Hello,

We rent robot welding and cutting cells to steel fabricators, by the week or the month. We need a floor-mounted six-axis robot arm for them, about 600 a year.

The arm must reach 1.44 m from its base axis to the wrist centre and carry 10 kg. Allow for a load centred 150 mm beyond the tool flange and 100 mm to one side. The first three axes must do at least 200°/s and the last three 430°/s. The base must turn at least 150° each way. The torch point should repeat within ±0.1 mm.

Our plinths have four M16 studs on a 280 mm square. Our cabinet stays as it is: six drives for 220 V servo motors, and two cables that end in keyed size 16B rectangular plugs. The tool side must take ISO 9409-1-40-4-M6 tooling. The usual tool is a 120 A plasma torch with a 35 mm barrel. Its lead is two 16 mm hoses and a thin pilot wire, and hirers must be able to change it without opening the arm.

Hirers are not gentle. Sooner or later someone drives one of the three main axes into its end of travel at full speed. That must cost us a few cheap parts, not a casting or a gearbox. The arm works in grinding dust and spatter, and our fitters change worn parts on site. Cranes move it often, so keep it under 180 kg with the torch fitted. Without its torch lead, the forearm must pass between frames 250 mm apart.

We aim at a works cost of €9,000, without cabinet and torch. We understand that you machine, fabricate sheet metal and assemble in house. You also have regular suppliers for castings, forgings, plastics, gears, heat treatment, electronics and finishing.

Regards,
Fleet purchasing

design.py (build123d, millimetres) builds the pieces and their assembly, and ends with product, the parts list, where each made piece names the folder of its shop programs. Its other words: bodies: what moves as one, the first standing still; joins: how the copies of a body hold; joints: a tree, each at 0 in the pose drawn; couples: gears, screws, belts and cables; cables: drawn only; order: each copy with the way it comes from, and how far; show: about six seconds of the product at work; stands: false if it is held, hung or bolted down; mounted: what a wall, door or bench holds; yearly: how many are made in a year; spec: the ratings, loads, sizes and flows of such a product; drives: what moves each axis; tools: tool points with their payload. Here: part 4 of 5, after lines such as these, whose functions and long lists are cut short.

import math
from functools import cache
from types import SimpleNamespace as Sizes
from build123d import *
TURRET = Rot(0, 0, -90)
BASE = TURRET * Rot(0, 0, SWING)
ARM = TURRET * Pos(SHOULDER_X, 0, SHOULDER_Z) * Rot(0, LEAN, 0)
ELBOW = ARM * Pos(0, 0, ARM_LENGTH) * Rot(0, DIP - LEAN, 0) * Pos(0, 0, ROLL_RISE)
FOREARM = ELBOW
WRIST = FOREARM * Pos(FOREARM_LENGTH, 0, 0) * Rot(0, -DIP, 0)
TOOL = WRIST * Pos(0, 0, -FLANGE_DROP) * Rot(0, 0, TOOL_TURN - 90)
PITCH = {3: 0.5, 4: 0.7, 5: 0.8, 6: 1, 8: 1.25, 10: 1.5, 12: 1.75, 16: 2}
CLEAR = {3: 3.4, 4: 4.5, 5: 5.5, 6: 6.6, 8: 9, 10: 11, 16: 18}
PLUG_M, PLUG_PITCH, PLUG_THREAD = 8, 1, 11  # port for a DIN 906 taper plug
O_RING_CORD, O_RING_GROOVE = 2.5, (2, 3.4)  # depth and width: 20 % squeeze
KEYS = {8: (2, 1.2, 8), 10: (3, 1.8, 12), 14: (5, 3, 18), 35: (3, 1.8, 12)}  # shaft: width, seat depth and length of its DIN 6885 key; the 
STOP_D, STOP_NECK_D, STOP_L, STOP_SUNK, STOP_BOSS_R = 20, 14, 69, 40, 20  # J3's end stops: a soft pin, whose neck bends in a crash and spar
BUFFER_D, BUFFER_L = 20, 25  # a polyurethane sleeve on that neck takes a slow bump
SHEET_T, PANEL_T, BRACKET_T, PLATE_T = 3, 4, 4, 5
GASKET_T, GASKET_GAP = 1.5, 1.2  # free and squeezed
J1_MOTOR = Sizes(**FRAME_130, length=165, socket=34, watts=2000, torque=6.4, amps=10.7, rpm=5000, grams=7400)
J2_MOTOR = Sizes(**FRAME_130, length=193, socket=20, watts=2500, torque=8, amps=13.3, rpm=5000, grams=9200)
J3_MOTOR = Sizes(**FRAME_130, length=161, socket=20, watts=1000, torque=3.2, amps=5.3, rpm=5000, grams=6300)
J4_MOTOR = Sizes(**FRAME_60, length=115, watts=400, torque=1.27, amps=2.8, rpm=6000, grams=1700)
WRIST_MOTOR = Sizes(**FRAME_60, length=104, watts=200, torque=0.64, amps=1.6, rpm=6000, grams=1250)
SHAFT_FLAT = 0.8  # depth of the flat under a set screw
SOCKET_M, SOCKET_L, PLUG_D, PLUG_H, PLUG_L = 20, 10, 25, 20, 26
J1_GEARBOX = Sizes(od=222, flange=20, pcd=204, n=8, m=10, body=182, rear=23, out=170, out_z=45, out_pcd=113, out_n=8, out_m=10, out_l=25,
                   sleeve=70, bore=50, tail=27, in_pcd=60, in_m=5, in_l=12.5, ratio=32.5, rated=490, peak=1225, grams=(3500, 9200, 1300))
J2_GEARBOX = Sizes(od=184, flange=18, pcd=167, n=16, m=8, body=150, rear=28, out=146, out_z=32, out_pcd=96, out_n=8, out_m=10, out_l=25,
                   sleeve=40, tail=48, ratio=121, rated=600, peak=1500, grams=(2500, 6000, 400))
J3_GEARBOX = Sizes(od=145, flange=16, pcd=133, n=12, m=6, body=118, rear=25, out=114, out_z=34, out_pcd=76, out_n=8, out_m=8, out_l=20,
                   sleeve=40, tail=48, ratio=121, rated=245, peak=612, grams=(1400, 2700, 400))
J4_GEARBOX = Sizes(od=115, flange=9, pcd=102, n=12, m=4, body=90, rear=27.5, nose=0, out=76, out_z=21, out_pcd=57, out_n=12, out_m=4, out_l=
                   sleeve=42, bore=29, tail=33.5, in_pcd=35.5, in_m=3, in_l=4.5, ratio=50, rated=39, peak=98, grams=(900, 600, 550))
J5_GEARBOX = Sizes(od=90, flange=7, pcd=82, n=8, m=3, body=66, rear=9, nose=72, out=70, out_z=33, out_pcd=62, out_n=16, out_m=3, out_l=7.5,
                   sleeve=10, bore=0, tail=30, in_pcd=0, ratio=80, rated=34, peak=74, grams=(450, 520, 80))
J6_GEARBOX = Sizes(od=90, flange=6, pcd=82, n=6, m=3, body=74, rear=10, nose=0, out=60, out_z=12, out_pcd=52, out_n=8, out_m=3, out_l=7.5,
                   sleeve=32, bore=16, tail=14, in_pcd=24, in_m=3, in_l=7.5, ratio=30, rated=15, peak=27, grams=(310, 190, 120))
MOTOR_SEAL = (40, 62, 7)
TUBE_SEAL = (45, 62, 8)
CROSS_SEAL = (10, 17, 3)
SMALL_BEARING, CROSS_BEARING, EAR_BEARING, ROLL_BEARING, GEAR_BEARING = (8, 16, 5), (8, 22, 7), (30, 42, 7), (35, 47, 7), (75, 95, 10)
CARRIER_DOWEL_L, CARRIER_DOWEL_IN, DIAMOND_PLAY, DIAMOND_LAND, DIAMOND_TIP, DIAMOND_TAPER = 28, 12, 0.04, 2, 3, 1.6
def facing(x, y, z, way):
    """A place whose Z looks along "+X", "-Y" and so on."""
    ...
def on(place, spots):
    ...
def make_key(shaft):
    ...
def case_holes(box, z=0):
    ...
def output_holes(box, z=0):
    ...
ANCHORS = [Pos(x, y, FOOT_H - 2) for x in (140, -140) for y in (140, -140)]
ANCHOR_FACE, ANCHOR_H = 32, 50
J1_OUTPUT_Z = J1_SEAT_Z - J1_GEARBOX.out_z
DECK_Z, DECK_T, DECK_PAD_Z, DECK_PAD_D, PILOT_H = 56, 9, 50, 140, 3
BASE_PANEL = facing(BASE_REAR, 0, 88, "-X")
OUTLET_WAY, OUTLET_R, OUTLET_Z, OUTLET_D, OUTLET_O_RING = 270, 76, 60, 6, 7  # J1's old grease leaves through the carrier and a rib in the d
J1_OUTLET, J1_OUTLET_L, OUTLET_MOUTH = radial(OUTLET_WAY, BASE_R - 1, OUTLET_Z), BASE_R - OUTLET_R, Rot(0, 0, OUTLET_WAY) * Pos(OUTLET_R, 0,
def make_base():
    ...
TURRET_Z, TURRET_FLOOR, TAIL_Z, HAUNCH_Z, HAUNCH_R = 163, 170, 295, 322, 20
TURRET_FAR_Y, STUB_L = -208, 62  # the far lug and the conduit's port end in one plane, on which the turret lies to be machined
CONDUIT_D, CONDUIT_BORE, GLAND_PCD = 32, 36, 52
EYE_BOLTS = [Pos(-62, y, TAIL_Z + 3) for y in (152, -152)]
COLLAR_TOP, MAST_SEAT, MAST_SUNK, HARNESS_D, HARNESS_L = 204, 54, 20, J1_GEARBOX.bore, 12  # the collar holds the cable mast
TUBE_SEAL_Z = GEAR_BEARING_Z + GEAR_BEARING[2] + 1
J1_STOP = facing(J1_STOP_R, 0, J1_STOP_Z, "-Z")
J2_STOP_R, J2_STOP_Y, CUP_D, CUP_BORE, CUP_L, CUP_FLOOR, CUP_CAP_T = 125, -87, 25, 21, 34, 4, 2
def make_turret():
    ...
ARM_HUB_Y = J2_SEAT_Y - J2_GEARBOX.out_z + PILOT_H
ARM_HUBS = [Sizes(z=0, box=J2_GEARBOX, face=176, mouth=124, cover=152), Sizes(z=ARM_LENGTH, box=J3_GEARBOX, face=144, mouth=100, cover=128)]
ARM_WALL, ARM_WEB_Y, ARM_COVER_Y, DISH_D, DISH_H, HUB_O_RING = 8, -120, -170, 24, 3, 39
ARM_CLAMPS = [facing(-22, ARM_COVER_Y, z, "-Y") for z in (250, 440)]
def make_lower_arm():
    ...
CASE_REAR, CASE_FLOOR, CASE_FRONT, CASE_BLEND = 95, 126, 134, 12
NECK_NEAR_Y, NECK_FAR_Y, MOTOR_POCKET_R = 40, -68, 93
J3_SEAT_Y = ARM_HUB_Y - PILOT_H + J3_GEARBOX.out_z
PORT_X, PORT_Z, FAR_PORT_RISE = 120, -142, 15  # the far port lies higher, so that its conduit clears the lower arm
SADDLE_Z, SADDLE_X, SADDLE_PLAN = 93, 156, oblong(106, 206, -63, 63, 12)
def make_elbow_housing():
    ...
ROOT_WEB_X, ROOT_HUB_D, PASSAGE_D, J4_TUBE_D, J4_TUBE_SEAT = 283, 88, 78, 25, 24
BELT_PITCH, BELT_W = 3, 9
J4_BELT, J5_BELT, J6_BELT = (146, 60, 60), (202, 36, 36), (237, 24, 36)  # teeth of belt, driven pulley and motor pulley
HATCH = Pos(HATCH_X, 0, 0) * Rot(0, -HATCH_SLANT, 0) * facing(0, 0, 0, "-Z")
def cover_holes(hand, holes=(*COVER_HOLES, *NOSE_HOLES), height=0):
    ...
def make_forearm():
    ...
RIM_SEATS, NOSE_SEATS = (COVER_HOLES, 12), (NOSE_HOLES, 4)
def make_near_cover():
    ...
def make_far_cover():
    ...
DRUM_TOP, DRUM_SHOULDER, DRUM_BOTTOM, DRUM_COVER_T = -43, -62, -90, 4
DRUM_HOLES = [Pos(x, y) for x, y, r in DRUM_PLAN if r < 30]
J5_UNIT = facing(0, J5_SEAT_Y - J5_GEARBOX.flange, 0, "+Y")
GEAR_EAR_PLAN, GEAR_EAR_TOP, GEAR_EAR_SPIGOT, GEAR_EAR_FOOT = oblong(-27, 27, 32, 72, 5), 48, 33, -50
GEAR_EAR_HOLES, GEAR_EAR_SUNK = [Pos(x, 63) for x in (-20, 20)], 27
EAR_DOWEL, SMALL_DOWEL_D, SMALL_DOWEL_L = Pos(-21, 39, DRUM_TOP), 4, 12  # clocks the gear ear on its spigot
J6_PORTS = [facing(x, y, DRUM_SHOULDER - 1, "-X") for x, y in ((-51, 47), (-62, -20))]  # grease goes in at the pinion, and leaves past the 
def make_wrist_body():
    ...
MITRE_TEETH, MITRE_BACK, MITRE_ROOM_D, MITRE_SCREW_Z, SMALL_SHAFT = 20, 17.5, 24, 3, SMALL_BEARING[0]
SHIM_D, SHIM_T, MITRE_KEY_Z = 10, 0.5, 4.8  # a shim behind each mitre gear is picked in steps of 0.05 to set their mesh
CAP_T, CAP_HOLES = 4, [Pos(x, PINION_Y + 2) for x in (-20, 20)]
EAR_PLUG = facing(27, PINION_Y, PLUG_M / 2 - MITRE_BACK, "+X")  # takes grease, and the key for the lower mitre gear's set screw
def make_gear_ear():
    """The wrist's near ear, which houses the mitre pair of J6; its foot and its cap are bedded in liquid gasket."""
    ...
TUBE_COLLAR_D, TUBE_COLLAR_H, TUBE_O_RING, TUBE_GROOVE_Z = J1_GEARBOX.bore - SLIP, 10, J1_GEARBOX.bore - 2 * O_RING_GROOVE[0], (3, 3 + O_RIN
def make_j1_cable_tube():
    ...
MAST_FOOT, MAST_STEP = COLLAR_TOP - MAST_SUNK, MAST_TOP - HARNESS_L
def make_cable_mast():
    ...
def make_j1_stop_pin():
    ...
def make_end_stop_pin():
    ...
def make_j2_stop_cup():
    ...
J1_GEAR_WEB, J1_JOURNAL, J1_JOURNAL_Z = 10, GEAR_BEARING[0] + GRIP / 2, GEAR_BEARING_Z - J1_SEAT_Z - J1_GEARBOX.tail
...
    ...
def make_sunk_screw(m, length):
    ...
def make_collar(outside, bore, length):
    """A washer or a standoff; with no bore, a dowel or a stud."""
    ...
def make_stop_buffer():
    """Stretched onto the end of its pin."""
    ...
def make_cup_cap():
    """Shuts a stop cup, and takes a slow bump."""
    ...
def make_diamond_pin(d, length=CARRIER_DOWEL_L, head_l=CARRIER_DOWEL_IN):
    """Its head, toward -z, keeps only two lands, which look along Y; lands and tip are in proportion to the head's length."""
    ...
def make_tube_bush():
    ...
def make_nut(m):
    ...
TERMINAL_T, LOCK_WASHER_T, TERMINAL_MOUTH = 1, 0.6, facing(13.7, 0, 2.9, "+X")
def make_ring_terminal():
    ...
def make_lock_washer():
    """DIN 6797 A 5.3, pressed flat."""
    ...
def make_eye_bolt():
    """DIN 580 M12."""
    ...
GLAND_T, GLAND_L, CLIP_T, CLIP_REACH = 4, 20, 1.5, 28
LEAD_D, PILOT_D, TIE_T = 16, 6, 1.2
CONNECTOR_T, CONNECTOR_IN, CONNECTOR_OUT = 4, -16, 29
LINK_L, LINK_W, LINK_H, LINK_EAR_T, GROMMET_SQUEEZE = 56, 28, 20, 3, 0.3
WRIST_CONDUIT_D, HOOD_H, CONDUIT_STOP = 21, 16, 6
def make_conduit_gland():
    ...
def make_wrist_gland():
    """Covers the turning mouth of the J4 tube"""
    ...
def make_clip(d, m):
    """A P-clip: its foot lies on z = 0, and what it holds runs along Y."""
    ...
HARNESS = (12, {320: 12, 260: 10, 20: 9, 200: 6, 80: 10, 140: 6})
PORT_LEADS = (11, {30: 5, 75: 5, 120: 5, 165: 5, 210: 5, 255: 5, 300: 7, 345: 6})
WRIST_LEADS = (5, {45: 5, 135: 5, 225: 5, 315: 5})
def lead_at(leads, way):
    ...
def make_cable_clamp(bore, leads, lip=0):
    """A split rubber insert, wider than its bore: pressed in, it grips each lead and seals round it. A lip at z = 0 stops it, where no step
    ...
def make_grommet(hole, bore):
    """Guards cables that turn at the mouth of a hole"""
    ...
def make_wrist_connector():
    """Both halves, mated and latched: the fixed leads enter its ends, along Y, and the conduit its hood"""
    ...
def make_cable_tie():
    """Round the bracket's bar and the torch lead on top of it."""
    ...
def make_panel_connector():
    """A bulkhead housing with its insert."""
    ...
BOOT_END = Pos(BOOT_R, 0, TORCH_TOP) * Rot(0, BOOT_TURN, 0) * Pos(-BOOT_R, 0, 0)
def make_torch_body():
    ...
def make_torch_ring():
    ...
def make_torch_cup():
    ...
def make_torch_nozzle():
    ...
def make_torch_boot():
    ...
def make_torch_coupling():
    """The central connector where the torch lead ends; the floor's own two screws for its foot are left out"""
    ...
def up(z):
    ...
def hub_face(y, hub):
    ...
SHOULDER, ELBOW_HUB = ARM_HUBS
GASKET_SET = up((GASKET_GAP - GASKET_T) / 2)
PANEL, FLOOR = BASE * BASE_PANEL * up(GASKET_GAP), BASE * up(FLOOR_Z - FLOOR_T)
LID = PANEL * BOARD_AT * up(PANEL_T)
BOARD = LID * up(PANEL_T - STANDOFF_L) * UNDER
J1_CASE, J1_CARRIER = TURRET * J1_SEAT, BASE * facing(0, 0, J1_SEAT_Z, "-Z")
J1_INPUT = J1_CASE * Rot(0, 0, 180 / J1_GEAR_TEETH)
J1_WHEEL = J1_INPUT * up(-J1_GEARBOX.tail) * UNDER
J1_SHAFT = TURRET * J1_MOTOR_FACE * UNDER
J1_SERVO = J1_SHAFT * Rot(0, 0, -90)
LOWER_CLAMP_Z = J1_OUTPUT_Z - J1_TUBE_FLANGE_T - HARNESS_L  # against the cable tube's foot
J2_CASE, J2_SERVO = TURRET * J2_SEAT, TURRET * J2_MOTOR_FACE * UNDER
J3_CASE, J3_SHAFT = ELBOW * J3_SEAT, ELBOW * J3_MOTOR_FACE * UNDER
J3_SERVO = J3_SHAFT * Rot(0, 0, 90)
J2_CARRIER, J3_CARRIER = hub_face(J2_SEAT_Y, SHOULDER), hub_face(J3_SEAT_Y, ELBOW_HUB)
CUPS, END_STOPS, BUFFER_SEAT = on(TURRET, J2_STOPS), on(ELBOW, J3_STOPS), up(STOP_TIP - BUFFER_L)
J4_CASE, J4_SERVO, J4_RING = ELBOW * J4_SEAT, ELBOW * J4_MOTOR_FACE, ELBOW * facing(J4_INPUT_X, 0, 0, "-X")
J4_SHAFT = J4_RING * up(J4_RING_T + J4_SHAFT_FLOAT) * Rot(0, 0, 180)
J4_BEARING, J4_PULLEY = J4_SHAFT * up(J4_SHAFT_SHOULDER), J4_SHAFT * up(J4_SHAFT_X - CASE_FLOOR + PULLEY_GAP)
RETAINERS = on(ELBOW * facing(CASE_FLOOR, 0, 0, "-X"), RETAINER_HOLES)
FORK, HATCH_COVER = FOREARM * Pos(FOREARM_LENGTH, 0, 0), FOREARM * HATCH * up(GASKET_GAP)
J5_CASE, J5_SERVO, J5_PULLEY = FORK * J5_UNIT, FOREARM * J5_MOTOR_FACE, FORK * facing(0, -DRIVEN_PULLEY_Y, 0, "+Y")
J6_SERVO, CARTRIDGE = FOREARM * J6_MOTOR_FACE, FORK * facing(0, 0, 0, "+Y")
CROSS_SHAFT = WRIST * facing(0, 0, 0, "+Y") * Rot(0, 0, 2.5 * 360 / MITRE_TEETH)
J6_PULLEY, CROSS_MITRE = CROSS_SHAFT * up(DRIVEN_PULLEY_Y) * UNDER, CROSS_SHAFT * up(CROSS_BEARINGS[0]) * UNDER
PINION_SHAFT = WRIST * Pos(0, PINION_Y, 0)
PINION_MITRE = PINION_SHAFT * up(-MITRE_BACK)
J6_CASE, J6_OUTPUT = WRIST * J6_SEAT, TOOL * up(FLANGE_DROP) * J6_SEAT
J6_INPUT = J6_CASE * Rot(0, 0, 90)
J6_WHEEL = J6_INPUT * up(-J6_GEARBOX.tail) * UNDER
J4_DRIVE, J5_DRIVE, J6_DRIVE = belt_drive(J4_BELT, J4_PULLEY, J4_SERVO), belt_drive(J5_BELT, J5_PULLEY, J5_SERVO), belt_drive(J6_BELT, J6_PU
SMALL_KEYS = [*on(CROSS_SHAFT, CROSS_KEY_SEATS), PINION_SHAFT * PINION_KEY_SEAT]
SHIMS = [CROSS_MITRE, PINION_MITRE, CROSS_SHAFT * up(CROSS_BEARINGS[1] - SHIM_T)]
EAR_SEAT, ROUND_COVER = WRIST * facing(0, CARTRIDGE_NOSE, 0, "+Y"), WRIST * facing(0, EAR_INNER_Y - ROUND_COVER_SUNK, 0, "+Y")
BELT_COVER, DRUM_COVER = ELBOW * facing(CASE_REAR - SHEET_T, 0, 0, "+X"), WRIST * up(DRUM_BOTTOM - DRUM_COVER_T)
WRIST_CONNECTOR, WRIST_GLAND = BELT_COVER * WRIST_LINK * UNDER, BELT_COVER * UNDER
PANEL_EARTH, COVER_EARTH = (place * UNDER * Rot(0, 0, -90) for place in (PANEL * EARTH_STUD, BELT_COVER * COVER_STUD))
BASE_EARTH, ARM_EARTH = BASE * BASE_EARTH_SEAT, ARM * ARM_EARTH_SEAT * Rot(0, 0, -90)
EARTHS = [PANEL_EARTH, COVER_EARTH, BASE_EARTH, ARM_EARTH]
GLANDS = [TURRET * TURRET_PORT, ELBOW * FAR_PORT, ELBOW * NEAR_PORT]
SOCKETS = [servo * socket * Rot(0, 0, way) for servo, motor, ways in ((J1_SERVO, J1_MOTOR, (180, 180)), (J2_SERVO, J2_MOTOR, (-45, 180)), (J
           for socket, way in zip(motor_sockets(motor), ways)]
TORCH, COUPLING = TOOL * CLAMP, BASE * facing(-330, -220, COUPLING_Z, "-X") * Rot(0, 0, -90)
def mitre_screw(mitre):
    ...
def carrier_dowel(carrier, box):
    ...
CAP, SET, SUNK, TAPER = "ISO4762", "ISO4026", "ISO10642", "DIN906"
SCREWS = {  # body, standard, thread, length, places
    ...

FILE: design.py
    "Far cover screw": ("forearm", CAP, 4, 20, on(FOREARM, cover_holes(-1, *RIM_SEATS))),
    "Far nose screw": ("forearm", CAP, 4, 12, on(FOREARM, cover_holes(-1, *NOSE_SEATS))),
    "Pinion mitre screw": ("pinion shaft", SET, 3, 3, mitre_screw(PINION_MITRE)),
    "Ear plug": ("wrist", TAPER, 8, 8, [WRIST * EAR_PLUG]),
    "J6 grease plug": ("wrist", TAPER, 8, 8, on(WRIST, J6_PORTS)),
    "Ear cap screw": ("wrist", CAP, 4, 12, on(WRIST * up(GEAR_EAR_TOP + CAP_T), CAP_HOLES)),
    "Gear ear screw": ("wrist", CAP, 5, 30, [WRIST * up(DRUM_BOTTOM + GEAR_EAR_SUNK) * hole * UNDER for hole in GEAR_EAR_HOLES]),
    "J6 case screw": ("wrist", CAP, 3, 12, on(J6_CASE, case_holes(J6_GEARBOX, J6_GEARBOX.flange))),
    "J6 gear screw": ("J6 input", CAP, 3, 12, on(J6_WHEEL, input_holes(J6_GEARBOX, J6_GEAR.z1))),
    "Drum cover screw": ("wrist", SUNK, 4, 12, [DRUM_COVER * hole * UNDER for hole in DRUM_HOLES]),
    "Flange screw": ("flange", CAP, 3, 10, on(TOOL * UNDER, output_holes(J6_GEARBOX, -FLANGE_SUNK))),
    "Adapter screw": ("flange", CAP, 6, 16, on(TOOL * up(ADAPTER_SUNK - ADAPTER_T) * UNDER, FLANGE_HOLES)),
    "Spacer screw": ("flange", CAP, 4, 16, on(TOOL * up(SPACER_FLANGE_Z) * UNDER, SPACER_HOLES)),
    "Holder screw": ("flange", CAP, 6, 20, [TOOL * up(HOLDER_TOP - HOLDER_H) * UNDER]),
    "Holder set screw": ("flange", SET, 6, 8, [TOOL * HOLDER_SET_SCREW * up(PIN_D / 2 - SHAFT_FLAT + 8 - HOLDER_W / 2)]),
    "Pivot screw": ("flange", CAP, 8, 20, [TOOL * facing(PIVOT_X, HOLDER_W / 2, PIVOT_Z, "+Y")]),
    "Pinch screw": ("flange", CAP, 5, 30, [TORCH * hole * up(-PINCH_SUNK) for hole in PINCH_HOLES])}


def screws(name):
    _, standard, m, length, places = SCREWS[name]
    screw = {CAP: make_cap_screw, SET: make_set_screw, TAPER: make_set_screw, SUNK: make_sunk_screw}[standard](m, length)
    return [place * screw for place in places]


if __name__ == "__main__":
    wrist_plate, gland, motor_seal, mitre = make_motor_plate(), make_conduit_gland(), make_shaft_seal(MOTOR_SEAL), make_mitre_gear()
    assembly = Compound(children=[
        BASE * make_base(),  # Base-1
        *[BASE * anchor * up(-anchor.position.Z) * make_collar(16, 0, ANCHOR_H) for anchor in ANCHORS],  # Anchor stud
        *[BASE * anchor * make_nut(16) for anchor in ANCHORS],  # Anchor nut
        FLOOR * make_floor_plate(),  # Floor plate-1
        BASE * BASE_PANEL * GASKET_SET * make_panel_gasket(),  # Panel gasket-1
        PANEL * make_connector_panel(),  # Connector panel-1
        LID * make_battery_lid(),  # Battery lid-1
        PANEL * up(PANEL_T) * CONNECTORS[0] * make_panel_connector(),  # Power connector-1
        PANEL * up(PANEL_T) * CONNECTORS[1] * make_panel_connector(),  # Signal connector-1
        *[stud * make_ring_terminal() for stud in EARTHS],  # Earth terminal
        *[stud * up(TERMINAL_T) * make_lock_washer() for stud in EARTHS],  # Earth lock washer
        *[stud * UNDER * up(wall) * make_nut(5) for stud, wall in ((PANEL_EARTH, PANEL_T), (COVER_EARTH, SHEET_T))],  # Earth nut
        *[BOARD * hole * up(-STANDOFF_L) * make_collar(STANDOFF_D, 3, STANDOFF_L) for hole in BOARD_HOLES],  # Standoff
        BOARD * make_battery_board(),  # Battery board-1
        BASE * up(J1_OUTPUT_Z) * make_j1_cable_tube(),  # J1 cable tube-1
        BASE * up(J1_OUTPUT_Z + sum(TUBE_GROOVE_Z) / 2) * make_o_ring(TUBE_O_RING),  # Tube O-ring-1
        *[place * make_cable_clamp(HARNESS_D, HARNESS) for place in (TURRET * up(MAST_STEP), BASE * up(LOWER_CLAMP_Z))],  # Harness clamp
        TURRET * make_cable_mast(),  # Cable mast-1
        J1_CASE * make_reducer_case(J1_GEARBOX),  # J1 reducer case-1
        J1_CARRIER * make_reducer_output(J1_GEARBOX),  # J1 reducer output-1
        J1_INPUT * make_reducer_input(J1_GEARBOX),  # J1 reducer input-1
        J1_CASE * up(O_RING_Z) * make_o_ring(o_ring_bore(J1_GEARBOX)),  # J1 O-ring-1
        BASE * OUTLET_MOUTH * up(-O_RING_GROOVE[0] / 2) * make_o_ring(OUTLET_O_RING),  # Outlet O-ring-1
        *[carrier_dowel(carrier, box) for carrier, box in ((J1_CARRIER, J1_GEARBOX), (J2_CARRIER, J2_GEARBOX))],  # Carrier dowel
        J1_WHEEL * make_j1_centre_gear(),  # J1 centre gear-1
        J1_WHEEL * up(J1_JOURNAL_Z) * make_inner_ring(GEAR_BEARING),  # Gear bearing inner ring-1
        J1_WHEEL * up(J1_JOURNAL_Z) * make_outer_ring(GEAR_BEARING),  # Gear bearing outer ring-1
        TURRET * make_turret(),  # Turret-1
        TURRET * up(TUBE_SEAL_Z + TUBE_SEAL[2]) * UNDER * make_shaft_seal(TUBE_SEAL),  # Tube seal-1
        J1_SERVO * up(O_RING_GROOVE[0] / 2) * make_o_ring(J1_MOTOR.spigot),  # Motor O-ring-1
        J1_SERVO * make_motor_housing(J1_MOTOR),  # J1 motor stator-1
        J1_SHAFT * make_motor_rotor(J1_MOTOR),  # J1 motor rotor-1
        J1_SERVO * make_motor_brake(J1_MOTOR),  # J1 motor brake-1
        J1_SERVO * make_motor_encoder(J1_MOTOR),  # J1 motor encoder-1
        J1_SHAFT * make_j1_pinion(),  # J1 pinion-1
        J1_SERVO * up(J1_PINION.z1) * make_collar(28, CLEAR[6], 3),  # Pinion washer-1
        TURRET * up(TAIL_Z + 3) * make_turret_deck(),  # Turret deck-1
        *[TURRET * eye * make_eye_bolt() for eye in EYE_BOLTS],  # Eye bolt
        *[stop * make_end_stop_pin() for stop in END_STOPS],  # End stop pin
        *[stop * BUFFER_SEAT * make_stop_buffer() for stop in END_STOPS],  # Elbow stop buffer
        TURRET * J1_STOP * make_j1_stop_pin(),  # J1 stop pin-1
        *[cup * make_j2_stop_cup() for cup in CUPS],  # J2 stop cup
        *[cup * up(CUP_L) * make_cup_cap() for cup in CUPS],  # Turret stop buffer
        *[place * gland for place in GLANDS],  # Conduit gland
        GLANDS[2] * up(GLAND_L) * UNDER * make_cable_clamp(CONDUIT_D + 1, PORT_LEADS, 38),  # Port seal-1
        *[socket * make_motor_plug() for socket in SOCKETS],  # Motor plug
        J2_CASE * make_reducer_case(J2_GEARBOX),  # J2 reducer case-1
        J2_CARRIER * make_reducer_output(J2_GEARBOX),  # J2 reducer output-1
        J2_CASE * make_reducer_input(J2_GEARBOX),  # J2 reducer input-1
        J2_CASE * up(O_RING_Z) * make_o_ring(o_ring_bore(J2_GEARBOX)),  # J2 O-ring-1
        *[servo * up(J2_MOTOR.spigot_h + 1) * motor_seal for servo in (J2_SERVO, J3_SERVO)],  # Input seal
        J2_SERVO * make_motor_housing(J2_MOTOR),  # J2 motor stator-1
        J2_SERVO * make_motor_rotor(J2_MOTOR),  # J2 motor rotor-1
        J2_SERVO * make_motor_brake(J2_MOTOR),  # J2 motor brake-1
        J2_SERVO * make_motor_encoder(J2_MOTOR),  # J2 motor encoder-1
        ARM * make_lower_arm(),  # Lower arm-1
        *[hub_face(ARM_HUB_Y - PILOT_H - O_RING_GROOVE[0] / 2, hub) * make_o_ring(HUB_O_RING) for hub in ARM_HUBS],  # Hub O-ring
        hub_face(ARM_WEB_Y, SHOULDER) * make_j2_load_ring(),  # J2 load ring-1
        hub_face(ARM_WEB_Y, ELBOW_HUB) * make_j3_load_ring(),  # J3 load ring-1
        hub_face(ARM_COVER_Y, SHOULDER) * make_shoulder_cover(),  # Shoulder cover-1
        hub_face(ARM_COVER_Y, ELBOW_HUB) * make_elbow_cover(),  # Elbow cover-1
        *[ARM * clamp * make_clip(CONDUIT_D, 6) for clamp in ARM_CLAMPS],  # Conduit clip
        ELBOW * make_elbow_housing(),  # Elbow housing-1
        J3_CASE * make_reducer_case(J3_GEARBOX),  # J3 reducer case-1
        J3_CARRIER * make_reducer_output(J3_GEARBOX),  # J3 reducer output-1
        carrier_dowel(J3_CARRIER, J3_GEARBOX),  # J3 carrier dowel-1
        J3_CASE * make_reducer_input(J3_GEARBOX),  # J3 reducer input-1
        J3_CASE * up(O_RING_Z) * make_o_ring(o_ring_bore(J3_GEARBOX)),  # J3 O-ring-1
        J3_SERVO * make_motor_housing(J3_MOTOR),  # J3 motor stator-1
        J3_SHAFT * make_motor_rotor(J3_MOTOR),  # J3 motor rotor-1
        J3_SERVO * make_motor_brake(J3_MOTOR),  # J3 motor brake-1
        J3_SERVO * make_motor_encoder(J3_MOTOR),  # J3 motor encoder-1
        J4_CASE * make_reducer_case(J4_GEARBOX),  # J4 reducer case-1
        J4_CASE * make_reducer_output(J4_GEARBOX),  # J4 reducer output-1
        J4_CASE * make_reducer_input(J4_GEARBOX),  # J4 reducer input-1
        J4_RING * make_j4_input_ring(),  # J4 input ring-1
        *[J4_SHAFT * hole * up(J4_SHAFT_FLANGE - DRIVE_PIN_L) * make_collar(SMALL_DOWEL_D, 0, DRIVE_PIN_L) for hole in J4_RING_HOLES],  # Drive pin
        J4_SHAFT * make_j4_drive_shaft(),  # J4 drive shaft-1
        J4_SHAFT * J4_KEY_SEAT * make_key(ROLL_BEARING[0]),  # J4 key-1
        *[place * make_collar(12, 4.3, 1) for place in RETAINERS],  # Retainer washer
        J4_BEARING * make_inner_ring(ROLL_BEARING),  # Roll bearing inner ring-1
        J4_BEARING * make_outer_ring(ROLL_BEARING),  # Roll bearing outer ring-1
        J4_PULLEY * make_pulley(J4_BELT[1], ROLL_BEARING[0]),  # J4 pulley-1
        J4_DRIVE.place * make_belt(J4_DRIVE),  # J4 belt-1
        J4_DRIVE.shaft * up(PULLEY_GAP) * make_pulley(J4_BELT[2], J4_MOTOR.shaft, PULLEY_FLANGE),  # J4 motor pulley-1
        J4_SERVO * make_motor_housing(J4_MOTOR),  # J4 motor stator-1
        J4_DRIVE.shaft * make_motor_rotor(J4_MOTOR),  # J4 motor rotor-1
        J4_SERVO * make_motor_brake(J4_MOTOR),  # J4 motor brake-1
        J4_SERVO * make_motor_encoder(J4_MOTOR),  # J4 motor encoder-1
        J4_SERVO * make_j4_motor_plate(),  # J4 motor plate-1
        *[servo * wrist_plate for servo in (J5_SERVO, J6_SERVO)],  # Motor plate
        BELT_COVER * make_belt_cover(),  # Belt cover-1
        WRIST_CONNECTOR * make_wrist_connector(),  # Wrist connector-1
        BELT_COVER * make_j4_cable_tube(),  # J4 cable tube-1
        WRIST_GLAND * make_grommet(J4_TUBE_BORE, 18),  # Tube grommet-1
        WRIST_GLAND * make_wrist_gland(),  # Wrist gland-1

        BELT_COVER * up(J4_TUBE_L) * UNDER * make_cable_clamp(J4_TUBE_BORE, WRIST_LEADS, J4_TUBE_SEAT),  # Wrist lead clamp-1
        BELT_COVER * make_tube_bush(),  # Tube bush-1
        ELBOW * up(SADDLE_Z) * make_bracket_plate(),  # Bracket plate-1
        ELBOW * Pos(POST_X, 0, SADDLE_Z + BRACKET_T) * make_bracket_post(),  # Bracket post-1
        ELBOW * facing(POST_X - TUBE_W / 2, 0, BAR_Z, "+X") * make_bracket_bar(),  # Bracket bar-1
        *[ELBOW * facing(x, 0, BAR_Z, "+X") * make_cable_tie() for x in TIE_XS],  # Cable tie
        FOREARM * make_forearm(),  # Forearm-1
        FOREARM * HATCH * GASKET_SET * make_hatch_gasket(),  # Hatch gasket-1
        HATCH_COVER * make_hatch(),  # Hatch-1
        FOREARM * make_near_cover(),  # Near cover-1
        FOREARM * make_far_cover(),  # Far cover-1
        *[servo * make_motor_housing(WRIST_MOTOR) for servo in (J5_SERVO, J6_SERVO)],  # Wrist motor stator
        *[drive.shaft * make_motor_rotor(WRIST_MOTOR) for drive in (J5_DRIVE, J6_DRIVE)],  # Wrist motor rotor
        *[servo * make_motor_brake(WRIST_MOTOR) for servo in (J5_SERVO, J6_SERVO)],  # Wrist motor brake
        *[servo * make_motor_encoder(WRIST_MOTOR) for servo in (J5_SERVO, J6_SERVO)],  # Wrist motor encoder
        *[drive.shaft * up(PULLEY_GAP) * make_pulley(J5_BELT[2], WRIST_MOTOR.shaft, PULLEY_FLANGE) for drive in (J5_DRIVE, J6_DRIVE)],  # Wrist motor pulley
        J5_DRIVE.place * make_belt(J5_DRIVE),  # J5 belt-1
        J5_PULLEY * make_pulley(J5_BELT[1], J5_GEARBOX.sleeve),  # J5 pulley-1
        J5_CASE * make_reducer_case(J5_GEARBOX),  # J5 reducer case-1
        WRIST * J5_UNIT * make_reducer_output(J5_GEARBOX),  # J5 reducer output-1
        J5_CASE * make_reducer_input(J5_GEARBOX),  # J5 reducer input-1
        J6_DRIVE.place * make_belt(J6_DRIVE),  # J6 belt-1
        J6_PULLEY * make_pulley(J6_BELT[1], SMALL_SHAFT),  # J6 pulley-1
        CARTRIDGE * make_cartridge(),  # Cartridge-1
        CROSS_SHAFT * make_cross_shaft(),  # Cross shaft-1
        CARTRIDGE * up(CROSS_SEAL_Z) * UNDER * make_shaft_seal(CROSS_SEAL),  # Cross seal-1
        *[CARTRIDGE * up(z) * make_inner_ring(CROSS_BEARING) for z in CROSS_BEARINGS],  # Cross bearing inner ring
        *[CARTRIDGE * up(z) * make_outer_ring(CROSS_BEARING) for z in CROSS_BEARINGS],  # Cross bearing outer ring
        *[PINION_SHAFT * up(z) * make_inner_ring(SMALL_BEARING) for z in PINION_BEARINGS],  # Small bearing inner ring
        *[PINION_SHAFT * up(z) * make_outer_ring(SMALL_BEARING) for z in PINION_BEARINGS],  # Small bearing outer ring
        *[place * make_collar(SHIM_D, SMALL_SHAFT + 0.1, SHIM_T) for place in SHIMS],  # Shim
        *[place * make_key(SMALL_SHAFT) for place in SMALL_KEYS],  # Small key
        *[place * mitre for place in (CROSS_MITRE, PINION_MITRE)],  # Mitre gear
        WRIST * make_wrist_body(),  # Wrist body-1
        ROUND_COVER * make_round_cover(),  # Round cover-1
        WRIST * make_gear_ear(),  # Gear ear-1
        WRIST * up(GEAR_EAR_TOP) * make_ear_cap(),  # Ear cap-1
        EAR_SEAT * make_inner_ring(EAR_BEARING),  # Ear bearing inner ring-1
        EAR_SEAT * make_outer_ring(EAR_BEARING),  # Ear bearing outer ring-1
        PINION_SHAFT * make_j6_pinion_shaft(),  # J6 pinion shaft-1
        J6_WHEEL * make_j6_gear(),  # J6 gear-1
        J6_CASE * make_reducer_case(J6_GEARBOX),  # J6 reducer case-1
        J6_OUTPUT * make_reducer_output(J6_GEARBOX),  # J6 reducer output-1
        J6_INPUT * make_reducer_input(J6_GEARBOX),  # J6 reducer input-1
        J6_CASE * up(J6_O_RING_Z) * make_o_ring(o_ring_bore(J6_GEARBOX)),  # J6 O-ring-1
        TOOL * up(FLANGE_GROOVE_Z + O_RING_GROOVE[0] / 2) * make_o_ring(FLANGE_O_RING),  # Flange O-ring-1
        DRUM_COVER * make_drum_cover(),  # Drum cover-1
        TOOL * make_tool_flange(),  # Tool flange-1
        TOOL * make_tool_adapter(),  # Tool adapter-1
        TOOL * FLANGE_DOWEL * UNDER * make_diamond_pin(DOWEL_D, SMALL_DOWEL_L, SMALL_DOWEL_L / 2),  # Flange dowel-1
        WRIST * EAR_DOWEL * up(-SMALL_DOWEL_L / 2) * make_collar(SMALL_DOWEL_D, 0, SMALL_DOWEL_L),  # Small dowel-1
        TOOL * SPACER_DOWEL * make_diamond_pin(SMALL_DOWEL_D, SMALL_DOWEL_L, SMALL_DOWEL_L / 2),  # Spacer dowel-1
        TOOL * make_tool_spacer(),  # Tool spacer-1
        TOOL * make_holder_arm(),  # Holder arm-1
        TORCH * make_torch_clamp(),  # Torch clamp-1
        TORCH * facing(STOP_PIN_AT.X, TONGUE_W / 2, STOP_PIN_AT.Z, "-Y") * make_collar(STOP_PIN_D, 0, 20),  # Stop pin-1
        TORCH * make_torch_body(),  # Torch body-1
        TORCH * make_torch_ring(),  # Torch ring-1
        TORCH * make_torch_cup(),  # Torch cup-1
        TORCH * make_torch_nozzle(),  # Torch nozzle-1
        TORCH * make_torch_boot(),  # Torch boot-1
        COUPLING * make_torch_coupling(),  # Torch lead coupling-1
        *screws("Panel screw"),  # Panel screw
        *screws("Earth screw"),  # Earth screw
        *screws("Base earth screw"),  # Base earth screw
        *screws("Lid screw"),  # Lid screw
        *screws("Floor screw"),  # Floor screw
        *screws("Gauge seat screw"),  # Gauge seat screw
        *screws("Deck plug"),  # Deck plug
        *screws("J1 outlet plug"),  # J1 outlet plug
        *screws("Connector screw"),  # Connector screw
        *screws("Board screw"),  # Board screw
        *screws("J1 carrier screw"),  # J1 carrier screw
        *screws("J1 case screw"),  # J1 case screw
        *screws("J1 gear screw"),  # J1 gear screw
        *screws("J1 pinion screw"),  # J1 pinion screw
        *screws("J1 motor screw"),  # J1 motor screw
        *screws("J1 grease plug"),  # J1 grease plug
        *screws("J2 grease plug"),  # J2 grease plug
        *screws("Stop cup screw"),  # Stop cup screw
        *screws("Deck screw"),  # Deck screw
        *screws("Turret gland screw"),  # Turret gland screw
        *screws("J2 case screw"),  # J2 case screw
        *screws("J2 motor screw"),  # J2 motor screw
        *screws("J2 draw screw"),  # J2 draw screw
        *screws("J2 carrier screw"),  # J2 carrier screw
        *screws("J3 carrier screw"),  # J3 carrier screw
        *screws("Hub grease plug"),  # Hub grease plug
        *screws("Hub cover screw"),  # Hub cover screw
        *screws("Clip screw"),  # Clip screw
        *screws("Arm earth screw"),  # Arm earth screw
        *screws("J3 case screw"),  # J3 case screw
        *screws("J3 motor screw"),  # J3 motor screw
        *screws("J3 draw screw"),  # J3 draw screw
        *screws("J3 grease plug"),  # J3 grease plug
        *screws("Far gland screw"),  # Far gland screw
        *screws("Near gland screw"),  # Near gland screw
        *screws("J4 case screw"),  # J4 case screw
        *screws("J4 ring screw"),  # J4 ring screw
        *screws("Retainer screw"),  # Retainer screw
        *screws("J4 port plug"),  # J4 port plug
        *screws("J4 pulley screw"),  # J4 pulley screw
        *screws("J4 motor screw"),  # J4 motor screw
        *screws("J4 motor pulley screw"),  # J4 motor pulley screw
        *screws("J4 plate screw"),  # J4 plate screw
        *screws("Belt cover screw"),  # Belt cover screw
        *screws("Cover earth screw"),  # Cover earth screw
        *screws("Wrist connector screw"),  # Wrist connector screw
        *screws("Wrist gland screw"),  # Wrist gland screw
        *screws("Bracket screw"),  # Bracket screw
        *screws("Forearm screw"),  # Forearm screw
        *screws("Hatch screw"),  # Hatch screw
        *screws("J5 motor screw"),  # J5 motor screw
        *screws("J5 motor pulley screw"),  # J5 motor pulley screw
        *screws("J5 plate screw"),  # J5 plate screw
        *screws("J5 case screw"),  # J5 case screw
        *screws("J5 pulley screw"),  # J5 pulley screw
        *screws("J5 output screw"),  # J5 output screw
        *screws("J6 motor screw"),  # J6 motor screw
        *screws("J6 motor pulley screw"),  # J6 motor pulley screw
        *screws("J6 plate screw"),  # J6 plate screw
        *screws("Cartridge screw"),  # Cartridge screw
        *screws("J6 pulley screw"),  # J6 pulley screw
        *screws("Cross mitre screw"),  # Cross mitre screw
        *screws("Near cover screw"),  # Near cover screw
        *screws("Near nose screw"),  # Near nose screw
        *screws("Far cover screw"),  # Far cover screw
        *screws("Far nose screw"),  # Far nose screw
        *screws("Pinion mitre screw"),  # Pinion mitre screw
        *screws("Ear plug"),  # Ear plug
        *screws("J6 grease plug"),  # J6 grease plug
        *screws("Ear cap screw"),  # Ear cap screw
        *screws("Gear ear screw"),  # Gear ear screw
        *screws("J6 case screw"),  # J6 case screw
        *screws("J6 gear screw"),  # J6 gear screw
        *screws("Drum cover screw"),  # Drum cover screw
        *screws("Flange screw"),  # Flange screw
        *screws("Adapter screw"),  # Adapter screw
        *screws("Spacer screw"),  # Spacer screw
        *screws("Holder screw"),  # Holder screw
        *screws("Holder set screw"),  # Holder set screw
        *screws("Pivot screw"),  # Pivot screw
        *screws("Pinch screw"),  # Pinch screw
    ])


# ---------------------------------------------------------------- cable ways
FRAMES = {"base": BASE, "turret": TURRET, "lower arm": ARM, "elbow": ELBOW, "forearm": FOREARM, "flange": TOOL}


def xyz(vector):
    return [round(v, 3) for v in vector]


def axis_of(place):
    return xyz(Plane(place).z_dir)


def at(body, *points):
    return [(body, (FRAMES[body] * Pos(*point)).position) for point in points]


def into(body, place, start):
    """The last run of a lead, down the Z of its plug."""
    return [(body, (place * up(z)).position) for z in (start, 0)]


def cable(d, corners, finish="black rubber", bend=4):
    """Straight runs between corners, joined by fixed bends of so many diameters' radius."""
    ways = [(b - a).normalized() for (_, a), (_, b) in zip(corners, corners[1:])]
    through = [(*corners[0], ways[0])]
    for (body, corner), u, v in zip(corners[1:], ways, ways[1:]):
        run = bend * d * math.tan(math.radians(u.get_angle(v)) / 2)
        through += [(body, corner - u * run, u), (body, corner + v * run, v)] if run > 1 else [(body, corner, u)]
    through.append((*corners[-1], ways[-1]))
    return {"d": d, "finish": finish, "through": [[body, xyz(p), xyz(way)] for body, p, way in through]}


def headings(points):
    steps = [b - a for (_, a), (_, b) in zip(points, points[1:])]
    return [way.normalized() for way in [steps[0]] + [u / u.length ** 2 + v / v.length ** 2 for u, v in zip(steps, steps[1:])] + [steps[-1]]]


def hose(d, points):
    """A lead that hangs in a free curve through its points."""
    return {"d": d, "finish": "black rubber", "through": [[body, xyz(p), xyz(way)] for (body, p), way in zip(points, headings(points))]}


def strand(points, off, start, twist):
    """One of several leads that are twisted together along the same points."""
    across, laid = Vector(1, 0, 0), []
    for k, ((body, p), way) in enumerate(zip(points, headings(points))):
        across = (across - way * across.dot(way)).normalized()
        laid.append((body, p + across.rotate(Axis((0, 0, 0), way), start + twist * k) * off))
    return laid


FIXED_BEND, CELLAR_RISE_X, WRIST_LOOP_X = 3.3, -140, 32


def along(body, places):
    return [[body, xyz(place.position), axis_of(place)] for place in places]


def riser(way, connector, pins, levels, top, onward):
    """One cable of the J1 loom: fixed from a base connector to the lower clamp, and again from the upper clamp on. Between the clamps it is straight, greased,
    and laid 5 mm slack, so that 170 degrees on 0.38 m twist it by 450 degrees a metre; it is torsion cable for 540"""
    x, y, _ = lead_at(HARNESS, way)
    pin = (BASE_PANEL * up(GASKET_GAP) * CONNECTORS[connector] * Pos(*pins, CONNECTOR_BACK)).position
    cellar = at("base", tuple(pin), (pin.X + 20, pin.Y, pin.Z), (CELLAR_RISE_X, pin.Y, levels[0]), (x, y, levels[1]), (x, y, LOWER_CLAMP_Z + HARNESS_L))
    return cable(HARNESS[1][way], cellar + at("turret", (x, y, MAST_STEP), (x, y, top)) + onward, bend=FIXED_BEND)


def crossing(way, reach=48):
    """From the conduit's end through the elbow's neck and the port's seal, and so far out of the neck."""
    x, z, _ = lead_at(PORT_LEADS, way) + Vector(PORT_X, PORT_Z)
    return at("elbow", (x, J3_SEAT_Y - GLAND_T, z + FAR_PORT_RISE), (x, J3_SEAT_Y + 25, z + FAR_PORT_RISE), (x, NECK_NEAR_Y - 22, z), (x, NECK_NEAR_Y + reach, z))


def wrist_loop(y=0, z=0):
    """Half a circle from the J4 axis to the wrist connector's hood, at 12 diameters of a lead."""
    toward, r = -math.degrees(math.atan2(WRIST_LINK.position.Y, WRIST_LINK.position.X)), WRIST_LINK.position.length / 2
    centre = ELBOW * facing(WRIST_LOOP_X, 0, 0, "-X") * Rot(0, 0, toward) * Pos(r, 0)
    course = [centre * Rot(0, angle, 0) * Pos(-r, 0) * Rot(0, 0, -toward) * Pos(y, -z) for angle in range(0, 181, 45)]
    return along("elbow", [*course, course[-1] * up(CASE_REAR - SHEET_T - LINK_H - CONDUIT_STOP - WRIST_LOOP_X)])


def wrist_leads(way, pin, tube_way, socket, back, drop):
    """Fixed round the belt case to the wrist connector, and from a wrist motor to the clamp in the J4 tube's nose. Between that clamp and the connector's,
    0.5 m lies free in the tube and the conduit, so that 150 degrees twist it by 300 degrees a metre; it is torsion cable for 360"""
    plug, (y, z, _) = (FOREARM.inverse() * socket).position, lead_at(WRIST_LEADS, tube_way)
    far, inlet = (("elbow", (WRIST_CONNECTOR * Pos(pin[0], LINK_L / 2 + run, LINK_H / 2 + pin[1])).position) for run in (34, 0))
    clamp_x = CASE_REAR - SHEET_T + J4_TUBE_L - HARNESS_L
    lead = cable(5, at("forearm", tuple(plug), (plug.X, plug.Y, plug.Z - drop), (plug.X - back, y, z), (clamp_x, y, z)), bend=FIXED_BEND)
    return [cable(5, crossing(way, 46 + 2 * pin[0]) + [far, inlet]), {**lead, "through": lead["through"] + along("elbow", [WRIST_GLAND * Pos(y, -z)]) + wrist_loop(y, z)}]


def behind_panel(place, *points):
    return [("base", (PANEL * place * Pos(*point)).position) for point in points]


PLUGS = [socket * PLUG_OUTLET for socket in SOCKETS]
J4_PLUGS, J5_PLUGS, J6_PLUGS = (on(servo, motor_sockets(WRIST_MOTOR)) for servo in (J4_SERVO, J5_SERVO, J6_SERVO))
CONDUIT = (at("turret", (30, TURRET_FAR_Y - 2, 256), (30, TURRET_FAR_Y - 16, 256), (32, -278, 298), (33, -297, 400), (54, -282, 504))
           + at("lower arm", (-50, -188, 250), (-50, -188, 440), (-50, -215, 570)) + at("elbow", (20, -260, -120), *[(PORT_X, y, PORT_Z + FAR_PORT_RISE) for y in (-190, -90, J3_SEAT_Y - GLAND_T)]))
LEAD_Z = BAR_Z + TUBE_W / 2 + LEAD_D / 2 + 0.6
LEAD_TAIL = (into("base", COUPLING, -40)[::-1] + at("base", (-200, -240, 110)) + at("turret", (-170, -250, 330)) + at("lower arm", (-150, -200, 260), (-120, -160, 560))
             + at("elbow", (5, -75, -10), (52, -15, 71), (70, -8, 144), (132, 0, LEAD_Z - 4), (TIE_XS[0], 0, LEAD_Z), (TIE_XS[1], 0, LEAD_Z)))
LEAD_SWAG = (at("elbow", (424, 20, 198)) + at("forearm", (478, 52, 159), (538, 95, 113), (593, 130, 63), (648, 142, 6), (693, 135, -44), (734, 115, -85))
             + at("flange", (-66, 60, -69), (-9, 45, -90), (40, 42, -84), (93, 36, -50), (147, 26, -8)))
BOOT = [("flange", (TORCH * BOOT_END * up(z)).position) for z in (8, 0)]
CONNECTOR_BACK, EARTH_GREEN = PANEL_T + CONNECTOR_IN, "#8fb81e plastic"
CABLES = [  # both trunks run on inside the conduit, and part into the eight leads of J3 to J6 in the elbow's neck
    riser(320, 0, (-7.5, 26), (12, 12), 497, at("turret", (-22, -88, 497), (-12, -98, 250), (30, -150, 250), (30, TURRET_FAR_Y - 2, 250))),  # power trunk
    riser(260, 1, (-9, 22), (34, 18), 490, at("turret", (-42, -72, 490), (-32, -104, 263), (30, -152, 263), (30, TURRET_FAR_Y - 2, 263))),  # signal trunk
    riser(20, 0, (3, 14), (10, 10), 487, at("turret", (72, 20, 487), (60, 36, 278)) + into("turret", PLUGS[0], 45)),  # J1 power
    riser(200, 1, (1, 10), (38, 32), 478, at("turret", (-54, -6, 478), (-46, 6, 338)) + into("turret", PLUGS[1], 36)),  # J1 encoder
    riser(80, 0, (12, 24), (11, 11), 491, into("turret", PLUGS[2], 32)),  # J2 power
    riser(140, 1, (9, 22), (32, 32), 500, at("turret", (40, 120, 500), (50, 130, 400)) + into("turret", PLUGS[3], 24)),  # J2 encoder
    cable(3, [("base", (BOARD * Pos(*BOARD_PLUG, z)).position) for z in (BOARD_T + 7, 52)] + behind_panel(CONNECTORS[1], (0, -12, -56), (0, -12, CONNECTOR_BACK))),  # battery lead
    cable(4, into("base", PANEL_EARTH * TERMINAL_MOUTH, 17)[::-1] + behind_panel(EARTH_STUD, (0, 31, -42), (0, -19, -42))
          + behind_panel(CONNECTORS[0], (0, -34, -42), (0, -34, CONNECTOR_BACK)), EARTH_GREEN),  # the panel's earth lead
    cable(4, into("base", BASE_EARTH * TERMINAL_MOUTH, 45)[::-1] + behind_panel(CONNECTORS[0], (0, 44, -108), (0, -14, -62), (0, -14, CONNECTOR_BACK)), EARTH_GREEN),  # the base's earth lead
    cable(3, into("lower arm", ARM_EARTH * TERMINAL_MOUTH, 30)[::-1] + at("lower arm", (-50, -188, 340), (-50, -188, 250)), EARTH_GREEN),  # the lower arm's earth lead, out of the slit conduit
    hose(CONDUIT_D, CONDUIT),  # conduit round both trunks
    cable(7, crossing(300, 60) + at("elbow", (100, 100, -262)) + into("elbow", PLUGS[4], 40)),  # J3 power
    cable(5, crossing(255, 46) + at("elbow", (102, 86, -267), (148, 88, -267), (148, 92, -222), (120, 116, -222)) + into("elbow", PLUGS[5], 36)),  # J3 encoder
    cable(6, crossing(345) + into("elbow", J4_PLUGS[1], 75)),  # J4 power
    cable(5, crossing(30) + into("elbow", J4_PLUGS[0], 60)),  # J4 encoder
    *wrist_leads(75, (-4, -4), 315, J6_PLUGS[0], 0, 14), *wrist_leads(120, (4, -4), 45, J6_PLUGS[1], 0, 11),  # J6 encoder and power
    *wrist_leads(165, (-4, 4), 135, J5_PLUGS[0], 32, 18), *wrist_leads(210, (4, 4), 225, J5_PLUGS[1], 32, 18),  # J5 encoder and power
    {"d": WRIST_CONDUIT_D, "finish": "black rubber", "through": along("elbow", [WRIST_GLAND * up(CONDUIT_STOP)]) + wrist_loop()},  # conduit round those four
    cable(3, [("elbow", place.position) for place in (COVER_EARTH * TERMINAL_MOUTH, COVER_EARTH * TERMINAL_MOUTH * up(18),
                                                      *[WRIST_CONNECTOR * Pos(-9.5, -LINK_L / 2 - run, TERMINAL_MOUTH.position.Z) for run in (26.7, 0)])], EARTH_GREEN),  # the belt cover's earth lead
    # The torch lead is fast only at the bracket's ties and at its ends, and hangs free between them
    *[hose(LEAD_D, strand(LEAD_TAIL, LEAD_D / 2, start, 0) + strand(LEAD_SWAG, LEAD_D / 2 - 2, start, 40) + at("flange", (194, 10, 24)) + BOOT) for start in (0, 180)],  # torch lead: current and air
    hose(PILOT_D, strand(LEAD_TAIL, LEAD_D + PILOT_D / 2, 0, 0) + strand(LEAD_SWAG[:7], LEAD_D, 90, 0)
         + at("flange", (-72, 62, -84), (-20, 52, -108), (40, 50, -98), (96, 46, -48), (150, 40, -14), (215, 30, -16), (256, 12, -4), (246, 2, 20), (222, 0, 20)) + BOOT[1:])]  # pilot wire


# ---------------------------------------------------------------- the product
BLUE, BLACK = "#1a6be0 paint", "#151515 paint"
IRON, CAST_ALLOY, ALLOY, SHEET_ALLOY = "ductile iron", "aluminium A356", "aluminium 6061-T6", "aluminium 5052-H32"
GEAR_STEEL, SHAFT_STEEL, SHEET_STEEL, STAINLESS, GASKET_RUBBER = "alloy steel 42CrMo4", "steel C45", "mild steel S235", "stainless steel 304", "rubber NBR"
MADE = {  # material, finish
    "Base": (IRON, BLUE), "Turret": (IRON, BLUE), "Lower arm": (CAST_ALLOY, BLUE), "Elbow housing": (CAST_ALLOY, BLUE), "Forearm": (CAST_ALLOY, BLUE),
    "Near cover": (CAST_ALLOY, BLUE), "Far cover": (CAST_ALLOY, BLUE), "Wrist body": (CAST_ALLOY, BLUE), "Gear ear": (ALLOY, BLUE), "Round cover": (ALLOY, BLUE),
    "Connector panel": (SHEET_STEEL, BLUE), "Turret deck": (STAINLESS, "stainless steel"), "Shoulder cover": (SHEET_ALLOY, BLUE), "Elbow cover": (SHEET_ALLOY, BLUE),
    "Belt cover": (SHEET_ALLOY, BLUE), "Ear cap": (SHEET_ALLOY, BLUE), "Drum cover": (SHEET_ALLOY, BLACK), "Motor plate": (SHEET_STEEL, "zinc steel"),
    "J1 cable tube": (SHAFT_STEEL, "steel"), "J1 centre gear": (GEAR_STEEL, "steel"), "J1 pinion": (GEAR_STEEL, "steel"), "J4 drive shaft": (SHAFT_STEEL, "steel"),
    "J4 cable tube": (ALLOY, "aluminium"), "Cartridge": (ALLOY, "aluminium"), "Cross shaft": (GEAR_STEEL, "steel"), "J6 pinion shaft": (GEAR_STEEL, "steel"),
    "J6 gear": (GEAR_STEEL, "steel"), "Tool flange": (SHAFT_STEEL, "blackened steel"), "Tool adapter": (ALLOY, "aluminium"), "Tool spacer": (ALLOY, "aluminium"),
    "Holder arm": (ALLOY, "aluminium"), "Torch clamp": (ALLOY, "aluminium"), "Bracket plate": (STAINLESS, "stainless steel"), "Bracket post": (STAINLESS, "stainless steel"),
    "Bracket bar": (STAINLESS, "stainless steel"), "Battery board": ("FR4", "green plastic"), "J4 input ring": (SHAFT_STEEL, "steel"),
    "Floor plate": (SHEET_ALLOY, "aluminium"), "Battery lid": (SHEET_STEEL, BLUE), "Hatch": (SHEET_ALLOY, BLUE), "Panel gasket": (GASKET_RUBBER, "black rubber"),
    "Hatch gasket": (GASKET_RUBBER, "black rubber"), "J2 load ring": (SHAFT_STEEL, "blackened steel"), "J3 load ring": (SHAFT_STEEL, "blackened steel"),
    "J4 motor plate": (SHEET_STEEL, "zinc steel"), "Cable mast": (ALLOY, "aluminium"), "J1 stop pin": ("structural steel S355", "blackened steel"), "J2 stop cup": (SHEET_STEEL, "zinc steel"),
    "End stop pin": ("structural steel S355", "blackened steel")}


def bought(name, material, finish, grams, threads=()):
    return {"bought": name, "material": material, "finish": finish, "grams": round(grams, 1), **({"threads": list(threads)} if threads else {})}


def thread(place, m, depth, male=False, pitch=None):
    return {"male": male, "d": m, "pitch": pitch or PITCH[m], "from": xyz(place.position), "to": xyz((place * up(-depth)).position)}


def motor_unit(name, motor):
    label, large = f"AC servo motor, {motor.frame} frame, 220 V {motor.watts} W, {motor.amps} A, 3000 to {motor.rpm} rpm, with keyed shaft, oil seal, 24 V brake, absolute encoder and thermal protector", motor.frame > 100
    sockets = [thread(socket * up(SOCKET_L), SOCKET_M, SOCKET_L, True, 1) for socket in motor_sockets(motor) if large]
    return {f"{name} motor stator": bought(label, "steel", BLACK, 0.67 * motor.grams, sockets),
            f"{name} motor rotor": bought(label, "steel", "steel", 0.22 * motor.grams, [thread(up(motor.shaft_l), 6, 18)] if large else ()),
            f"{name} motor brake": bought(label, "steel", "zinc steel", 0.09 * motor.grams),
            f"{name} motor encoder": bought(label, "PBT-GF30", "green plastic", 0.02 * motor.grams)}


def reducer_unit(name, box, finish="steel"):
    label = f"{'cycloidal' if box.rated > 200 else 'strain wave'} reducer {box.od} mm, {box.ratio}:1, {box.rated} N m, with its sealed output bearing"
    inputs = on(up(-box.tail) * UNDER, input_holes(box)) if getattr(box, "in_pcd", 0) else []
    return {f"{name} reducer case": bought(label, "steel", finish, box.grams[0]),
            f"{name} reducer output": bought(label, "steel", "steel", box.grams[1], [thread(hole, box.out_m, box.out_l) for hole in output_holes(box, box.out_z)]),
            f"{name} reducer input": bought(label, "steel", "steel", box.grams[2], [thread(hole, box.in_m, box.in_l) for hole in inputs])}


def pulley_entry(teeth, bore, flanges="no flanges"):
    tapping = thread(facing(pulley_hub(bore) / 2, 0, PULLEY_HUB / 2, "+X"), 4, 4)
    return bought(f"timing pulley 3M, {teeth} teeth, {flanges}, bore {bore} with keyway and set screw", "aluminium", "aluminium", 0.025 * teeth ** 2, [tapping])


def key_entry(shaft):
    width, _, length = KEYS[shaft]
    return bought(f"parallel key DIN6885 A {width} x {width} x {length}", "steel", "steel", 0.0075 * width ** 2 * length)


def stretched_o_ring(free, groove):
    return bought(f"O-ring {free} x {O_RING_CORD}, drawn as stretched into its groove of {groove}", "rubber NBR", "black rubber", 0.02 * free)


def belt_entry(belt):
    return {**bought(f"timing belt {belt[0] * BELT_PITCH}-3M-{BELT_W}", "rubber", "black rubber", 0.07 * belt[0]), "flexible": True}


def screw_entry(standard, m, length):
    if standard == TAPER:  # its 1:16 taper isn't drawn
        return bought(f"taper screw plug DIN906 M{m}x{PLUG_PITCH}, steel, hexagon socket 4", "steel", "blackened steel", 2.5, [thread(Pos(), m, length, True, PLUG_PITCH)])
    return {"bought": f"{standard} M{m}x{length}"}


def bearing_unit(name, label, grams):
    return {f"{name} bearing {ring_name} ring": bought(label, "steel", "steel", grams / 2) for ring_name in ("inner", "outer")}


PAINTED_OVER = ("J2 case screw", "J3 case screw", "J5 output screw", "Near cover screw", "Far cover screw", "Near nose screw", "Far nose screw",
                "Ear cap screw", "Ear plug", "Hub cover screw", "Belt cover screw", "Gauge seat screw")
BRIGHT = ("Earth screw", "Cover earth screw", "Base earth screw", "Arm earth screw", "Spacer screw", "Holder screw", "Holder set screw", "Pivot screw", "Pinch screw", "Near gland screw")
TORCH_NAME = "machine plasma torch, 120 A, 35 mm barrel"
PIECES = {
    **{name: {"folder": name.lower().replace(" ", "_"), "material": material, "finish": finish} for name, (material, finish) in MADE.items()},
    **{name: {**screw_entry(standard, m, length), "finish": BLUE if name in PAINTED_OVER else "stainless steel" if name in BRIGHT else "blackened steel"}
       for name, (_, standard, m, length, _) in SCREWS.items()},
    **motor_unit("J1", J1_MOTOR), **motor_unit("J2", J2_MOTOR), **motor_unit("J3", J3_MOTOR), **motor_unit("J4", J4_MOTOR), **motor_unit("Wrist", WRIST_MOTOR),
    **reducer_unit("J1", J1_GEARBOX), **reducer_unit("J2", J2_GEARBOX, BLUE), **reducer_unit("J3", J3_GEARBOX, BLUE),

    **reducer_unit("J4", J4_GEARBOX), **reducer_unit("J5", J5_GEARBOX, BLUE), **reducer_unit("J6", J6_GEARBOX),
    **{f"J{k} O-ring": stretched_o_ring(free, o_ring_bore(box)) for k, box, free in ((1, J1_GEARBOX, 175), (2, J2_GEARBOX, 144), (3, J3_GEARBOX, 112), (6, J6_GEARBOX, 69))},
    "Tube O-ring": stretched_o_ring(45, TUBE_O_RING),
    **{f"{name} O-ring": {"bought": f"ORING {bore}x{O_RING_CORD}"} for name, bore in (("Outlet", OUTLET_O_RING), ("Motor", J1_MOTOR.spigot), ("Hub", HUB_O_RING), ("Flange", FLANGE_O_RING))},
    **bearing_unit("Roll", "sealed ball bearing 6807 C3, 35 x 47 x 7", 29), **bearing_unit("Ear", "sealed ball bearing 6806, 30 x 42 x 7", 25),
    **bearing_unit("Gear", "ball bearing 6815, 75 x 95 x 10", 150),
    **{f"{name} bearing {ring_name} ring": {"bought": f"BEARING {size}"} for name, size in (("Small", 688), ("Cross", 608)) for ring_name in ("inner", "outer")},
    "Tube bush": bought("flanged plastic plain bearing, 25 x 28 x 5", "acetal (POM)", "black plastic", 1.5),
    "Shim": bought("precision shim ring 8 x 10 x 0.5", "steel", "steel", 0.1), "Small key": key_entry(SMALL_SHAFT), "J4 key": key_entry(ROLL_BEARING[0]),
    "Retainer washer": bought("large washer ISO7093 M4, 12 x 1", "steel", "zinc steel", 0.8),
    **{name: bought(f"hardened and ground diamond dowel pin, {d} m6 shank, {length} long, with a relieved and tapered head", "steel", "steel", 0.005 * length * d ** 2)
       for name, d, length in (("Carrier dowel", J1_GEARBOX.out_m, CARRIER_DOWEL_L), ("J3 carrier dowel", J3_GEARBOX.out_m, CARRIER_DOWEL_L),
                               ("Flange dowel", DOWEL_D, SMALL_DOWEL_L), ("Spacer dowel", SMALL_DOWEL_D, SMALL_DOWEL_L))},
    "Small dowel": {"bought": f"ISO2338 {SMALL_DOWEL_D}x{SMALL_DOWEL_L}"}, "Drive pin": {"bought": f"ISO2338 {SMALL_DOWEL_D}x{DRIVE_PIN_L}"},
    "Elbow stop buffer": bought(f"polyurethane buffer sleeve {BUFFER_D} x {BUFFER_L} for a {STOP_NECK_D} mm pin, 90 Shore A", "rubber", "black rubber", 5),
    "Turret stop buffer": bought(f"polyurethane push-in buffer for a {CUP_BORE} mm bore, 90 Shore A", "rubber", "#e6ddd2 plastic", 3),
    "Cross seal": bought("radial shaft seal 10 x 17 x 3", "rubber NBR", "black rubber", 1),
    "Tube seal": bought("radial shaft seal 45 x 62 x 8", "rubber NBR", "black rubber", 16), "Input seal": bought("radial shaft seal 40 x 62 x 7", "rubber NBR", "black rubber", 18),
    "J4 pulley": pulley_entry(J4_BELT[1], ROLL_BEARING[0]), "J4 motor pulley": pulley_entry(J4_BELT[2], J4_MOTOR.shaft, "two flanges"),
    "Wrist motor pulley": pulley_entry(J5_BELT[2], WRIST_MOTOR.shaft, "two flanges"),
    "J5 pulley": pulley_entry(J5_BELT[1], J5_GEARBOX.sleeve), "J6 pulley": pulley_entry(J6_BELT[1], SMALL_SHAFT),
    "J4 belt": belt_entry(J4_BELT), "J5 belt": belt_entry(J5_BELT), "J6 belt": belt_entry(J6_BELT),
    "Mitre gear": bought("hardened mitre gear, module 1, 20 teeth, bore 8 with keyway and set screw", "steel", "blackened steel", 15, [thread(facing(7.5, 0, MITRE_SCREW_Z, "+X"), 3, 2.5)]),
    "Pinion washer": bought("shaft end washer 28 x 6.6 x 3", "steel", "blackened steel", 14),
    "Anchor stud": bought("floor anchor M16, as far as it stands above the floor", "steel", "blackened steel", 78, [thread(up(ANCHOR_H), 16, ANCHOR_H, True)]), "Anchor nut": {"bought": "ISO4032 M16", "finish": BLUE},
    "Standoff": {"bought": f"STANDOFF M3x{STANDOFF_L}"}, "Stop pin": {"bought": f"ISO2338 {STOP_PIN_D}x20"},
    "Eye bolt": bought("eye bolt DIN 580 M12", "steel", "zinc steel", 180, [thread(Pos(), 12, 20.5, True)]),
    "Power connector": bought("keyed rectangular panel connector, size 16B, 40 removable crimp contacts of 16 A 500 V, with two leading earth terminals", "aluminium", "aluminium", 260),
    "Signal connector": bought("keyed rectangular panel connector, size 16B, 72 removable crimp contacts", "aluminium", "aluminium", 260),
    "Wrist connector": bought("sealed latched connector with cable clamps and a hood for 21 mm conduit, 30 removable crimp contacts, 400 V 5 A", "PA6", "black plastic", 52),
    "Earth terminal": bought("bare crimp ring terminal M5, 4 to 6 mm2", "copper", "tin", 1.4), "Earth nut": {"bought": "ISO4032 M5", "finish": "stainless steel"},
    "Earth lock washer": bought("toothed lock washer DIN 6797 A 5.3", "spring steel", "zinc steel", 0.2),
    "Motor plug": bought("keyed circular motor plug M20, 500 V 25 A", "zinc", BLACK, 45, [thread(up(SOCKET_L), SOCKET_M, SOCKET_L - 1, False, 1)]),
    "Conduit gland": bought("flanged two-part gland for slit conduit, 32 mm", "PA6", "black plastic", 22), "Conduit clip": bought("P-clip, 33 mm", "steel", "zinc steel", 26),
    "Wrist gland": bought("flanged gland for 21 mm conduit, with its seal", "PA6", "black plastic", 15),
    "Harness clamp": bought("split cable clamp insert, 50 mm, six ways", "rubber NBR", "black rubber", 24),
    "Port seal": bought("split sealing and clamping insert, 33 mm, eight ways", "rubber NBR", "black rubber", 12),
    "Wrist lead clamp": bought("split sealing and clamping insert, 21 mm, four ways", "rubber NBR", "black rubber", 5),
    "Tube grommet": bought("open rubber grommet for a 21 mm bore", "rubber NBR", "black rubber", 1.2),
    "Cable tie": {**bought("cable tie 4.8 x 250", "PA6", "black plastic", 1.5), "flexible": True},
    "Torch body": bought(TORCH_NAME, "brass", "black plastic", 900), "Torch ring": bought(TORCH_NAME, "aluminium", "#1838a8 paint", 30),
    "Torch cup": bought(TORCH_NAME, "ceramic", "white plastic", 50), "Torch nozzle": bought(TORCH_NAME, "copper", "brass", 20), "Torch boot": bought(TORCH_NAME, "rubber", "black rubber", 70),
    "Torch lead coupling": bought("floor-mounted central connector for a plasma torch lead, 120 A", "PA6", "black plastic", 220)}
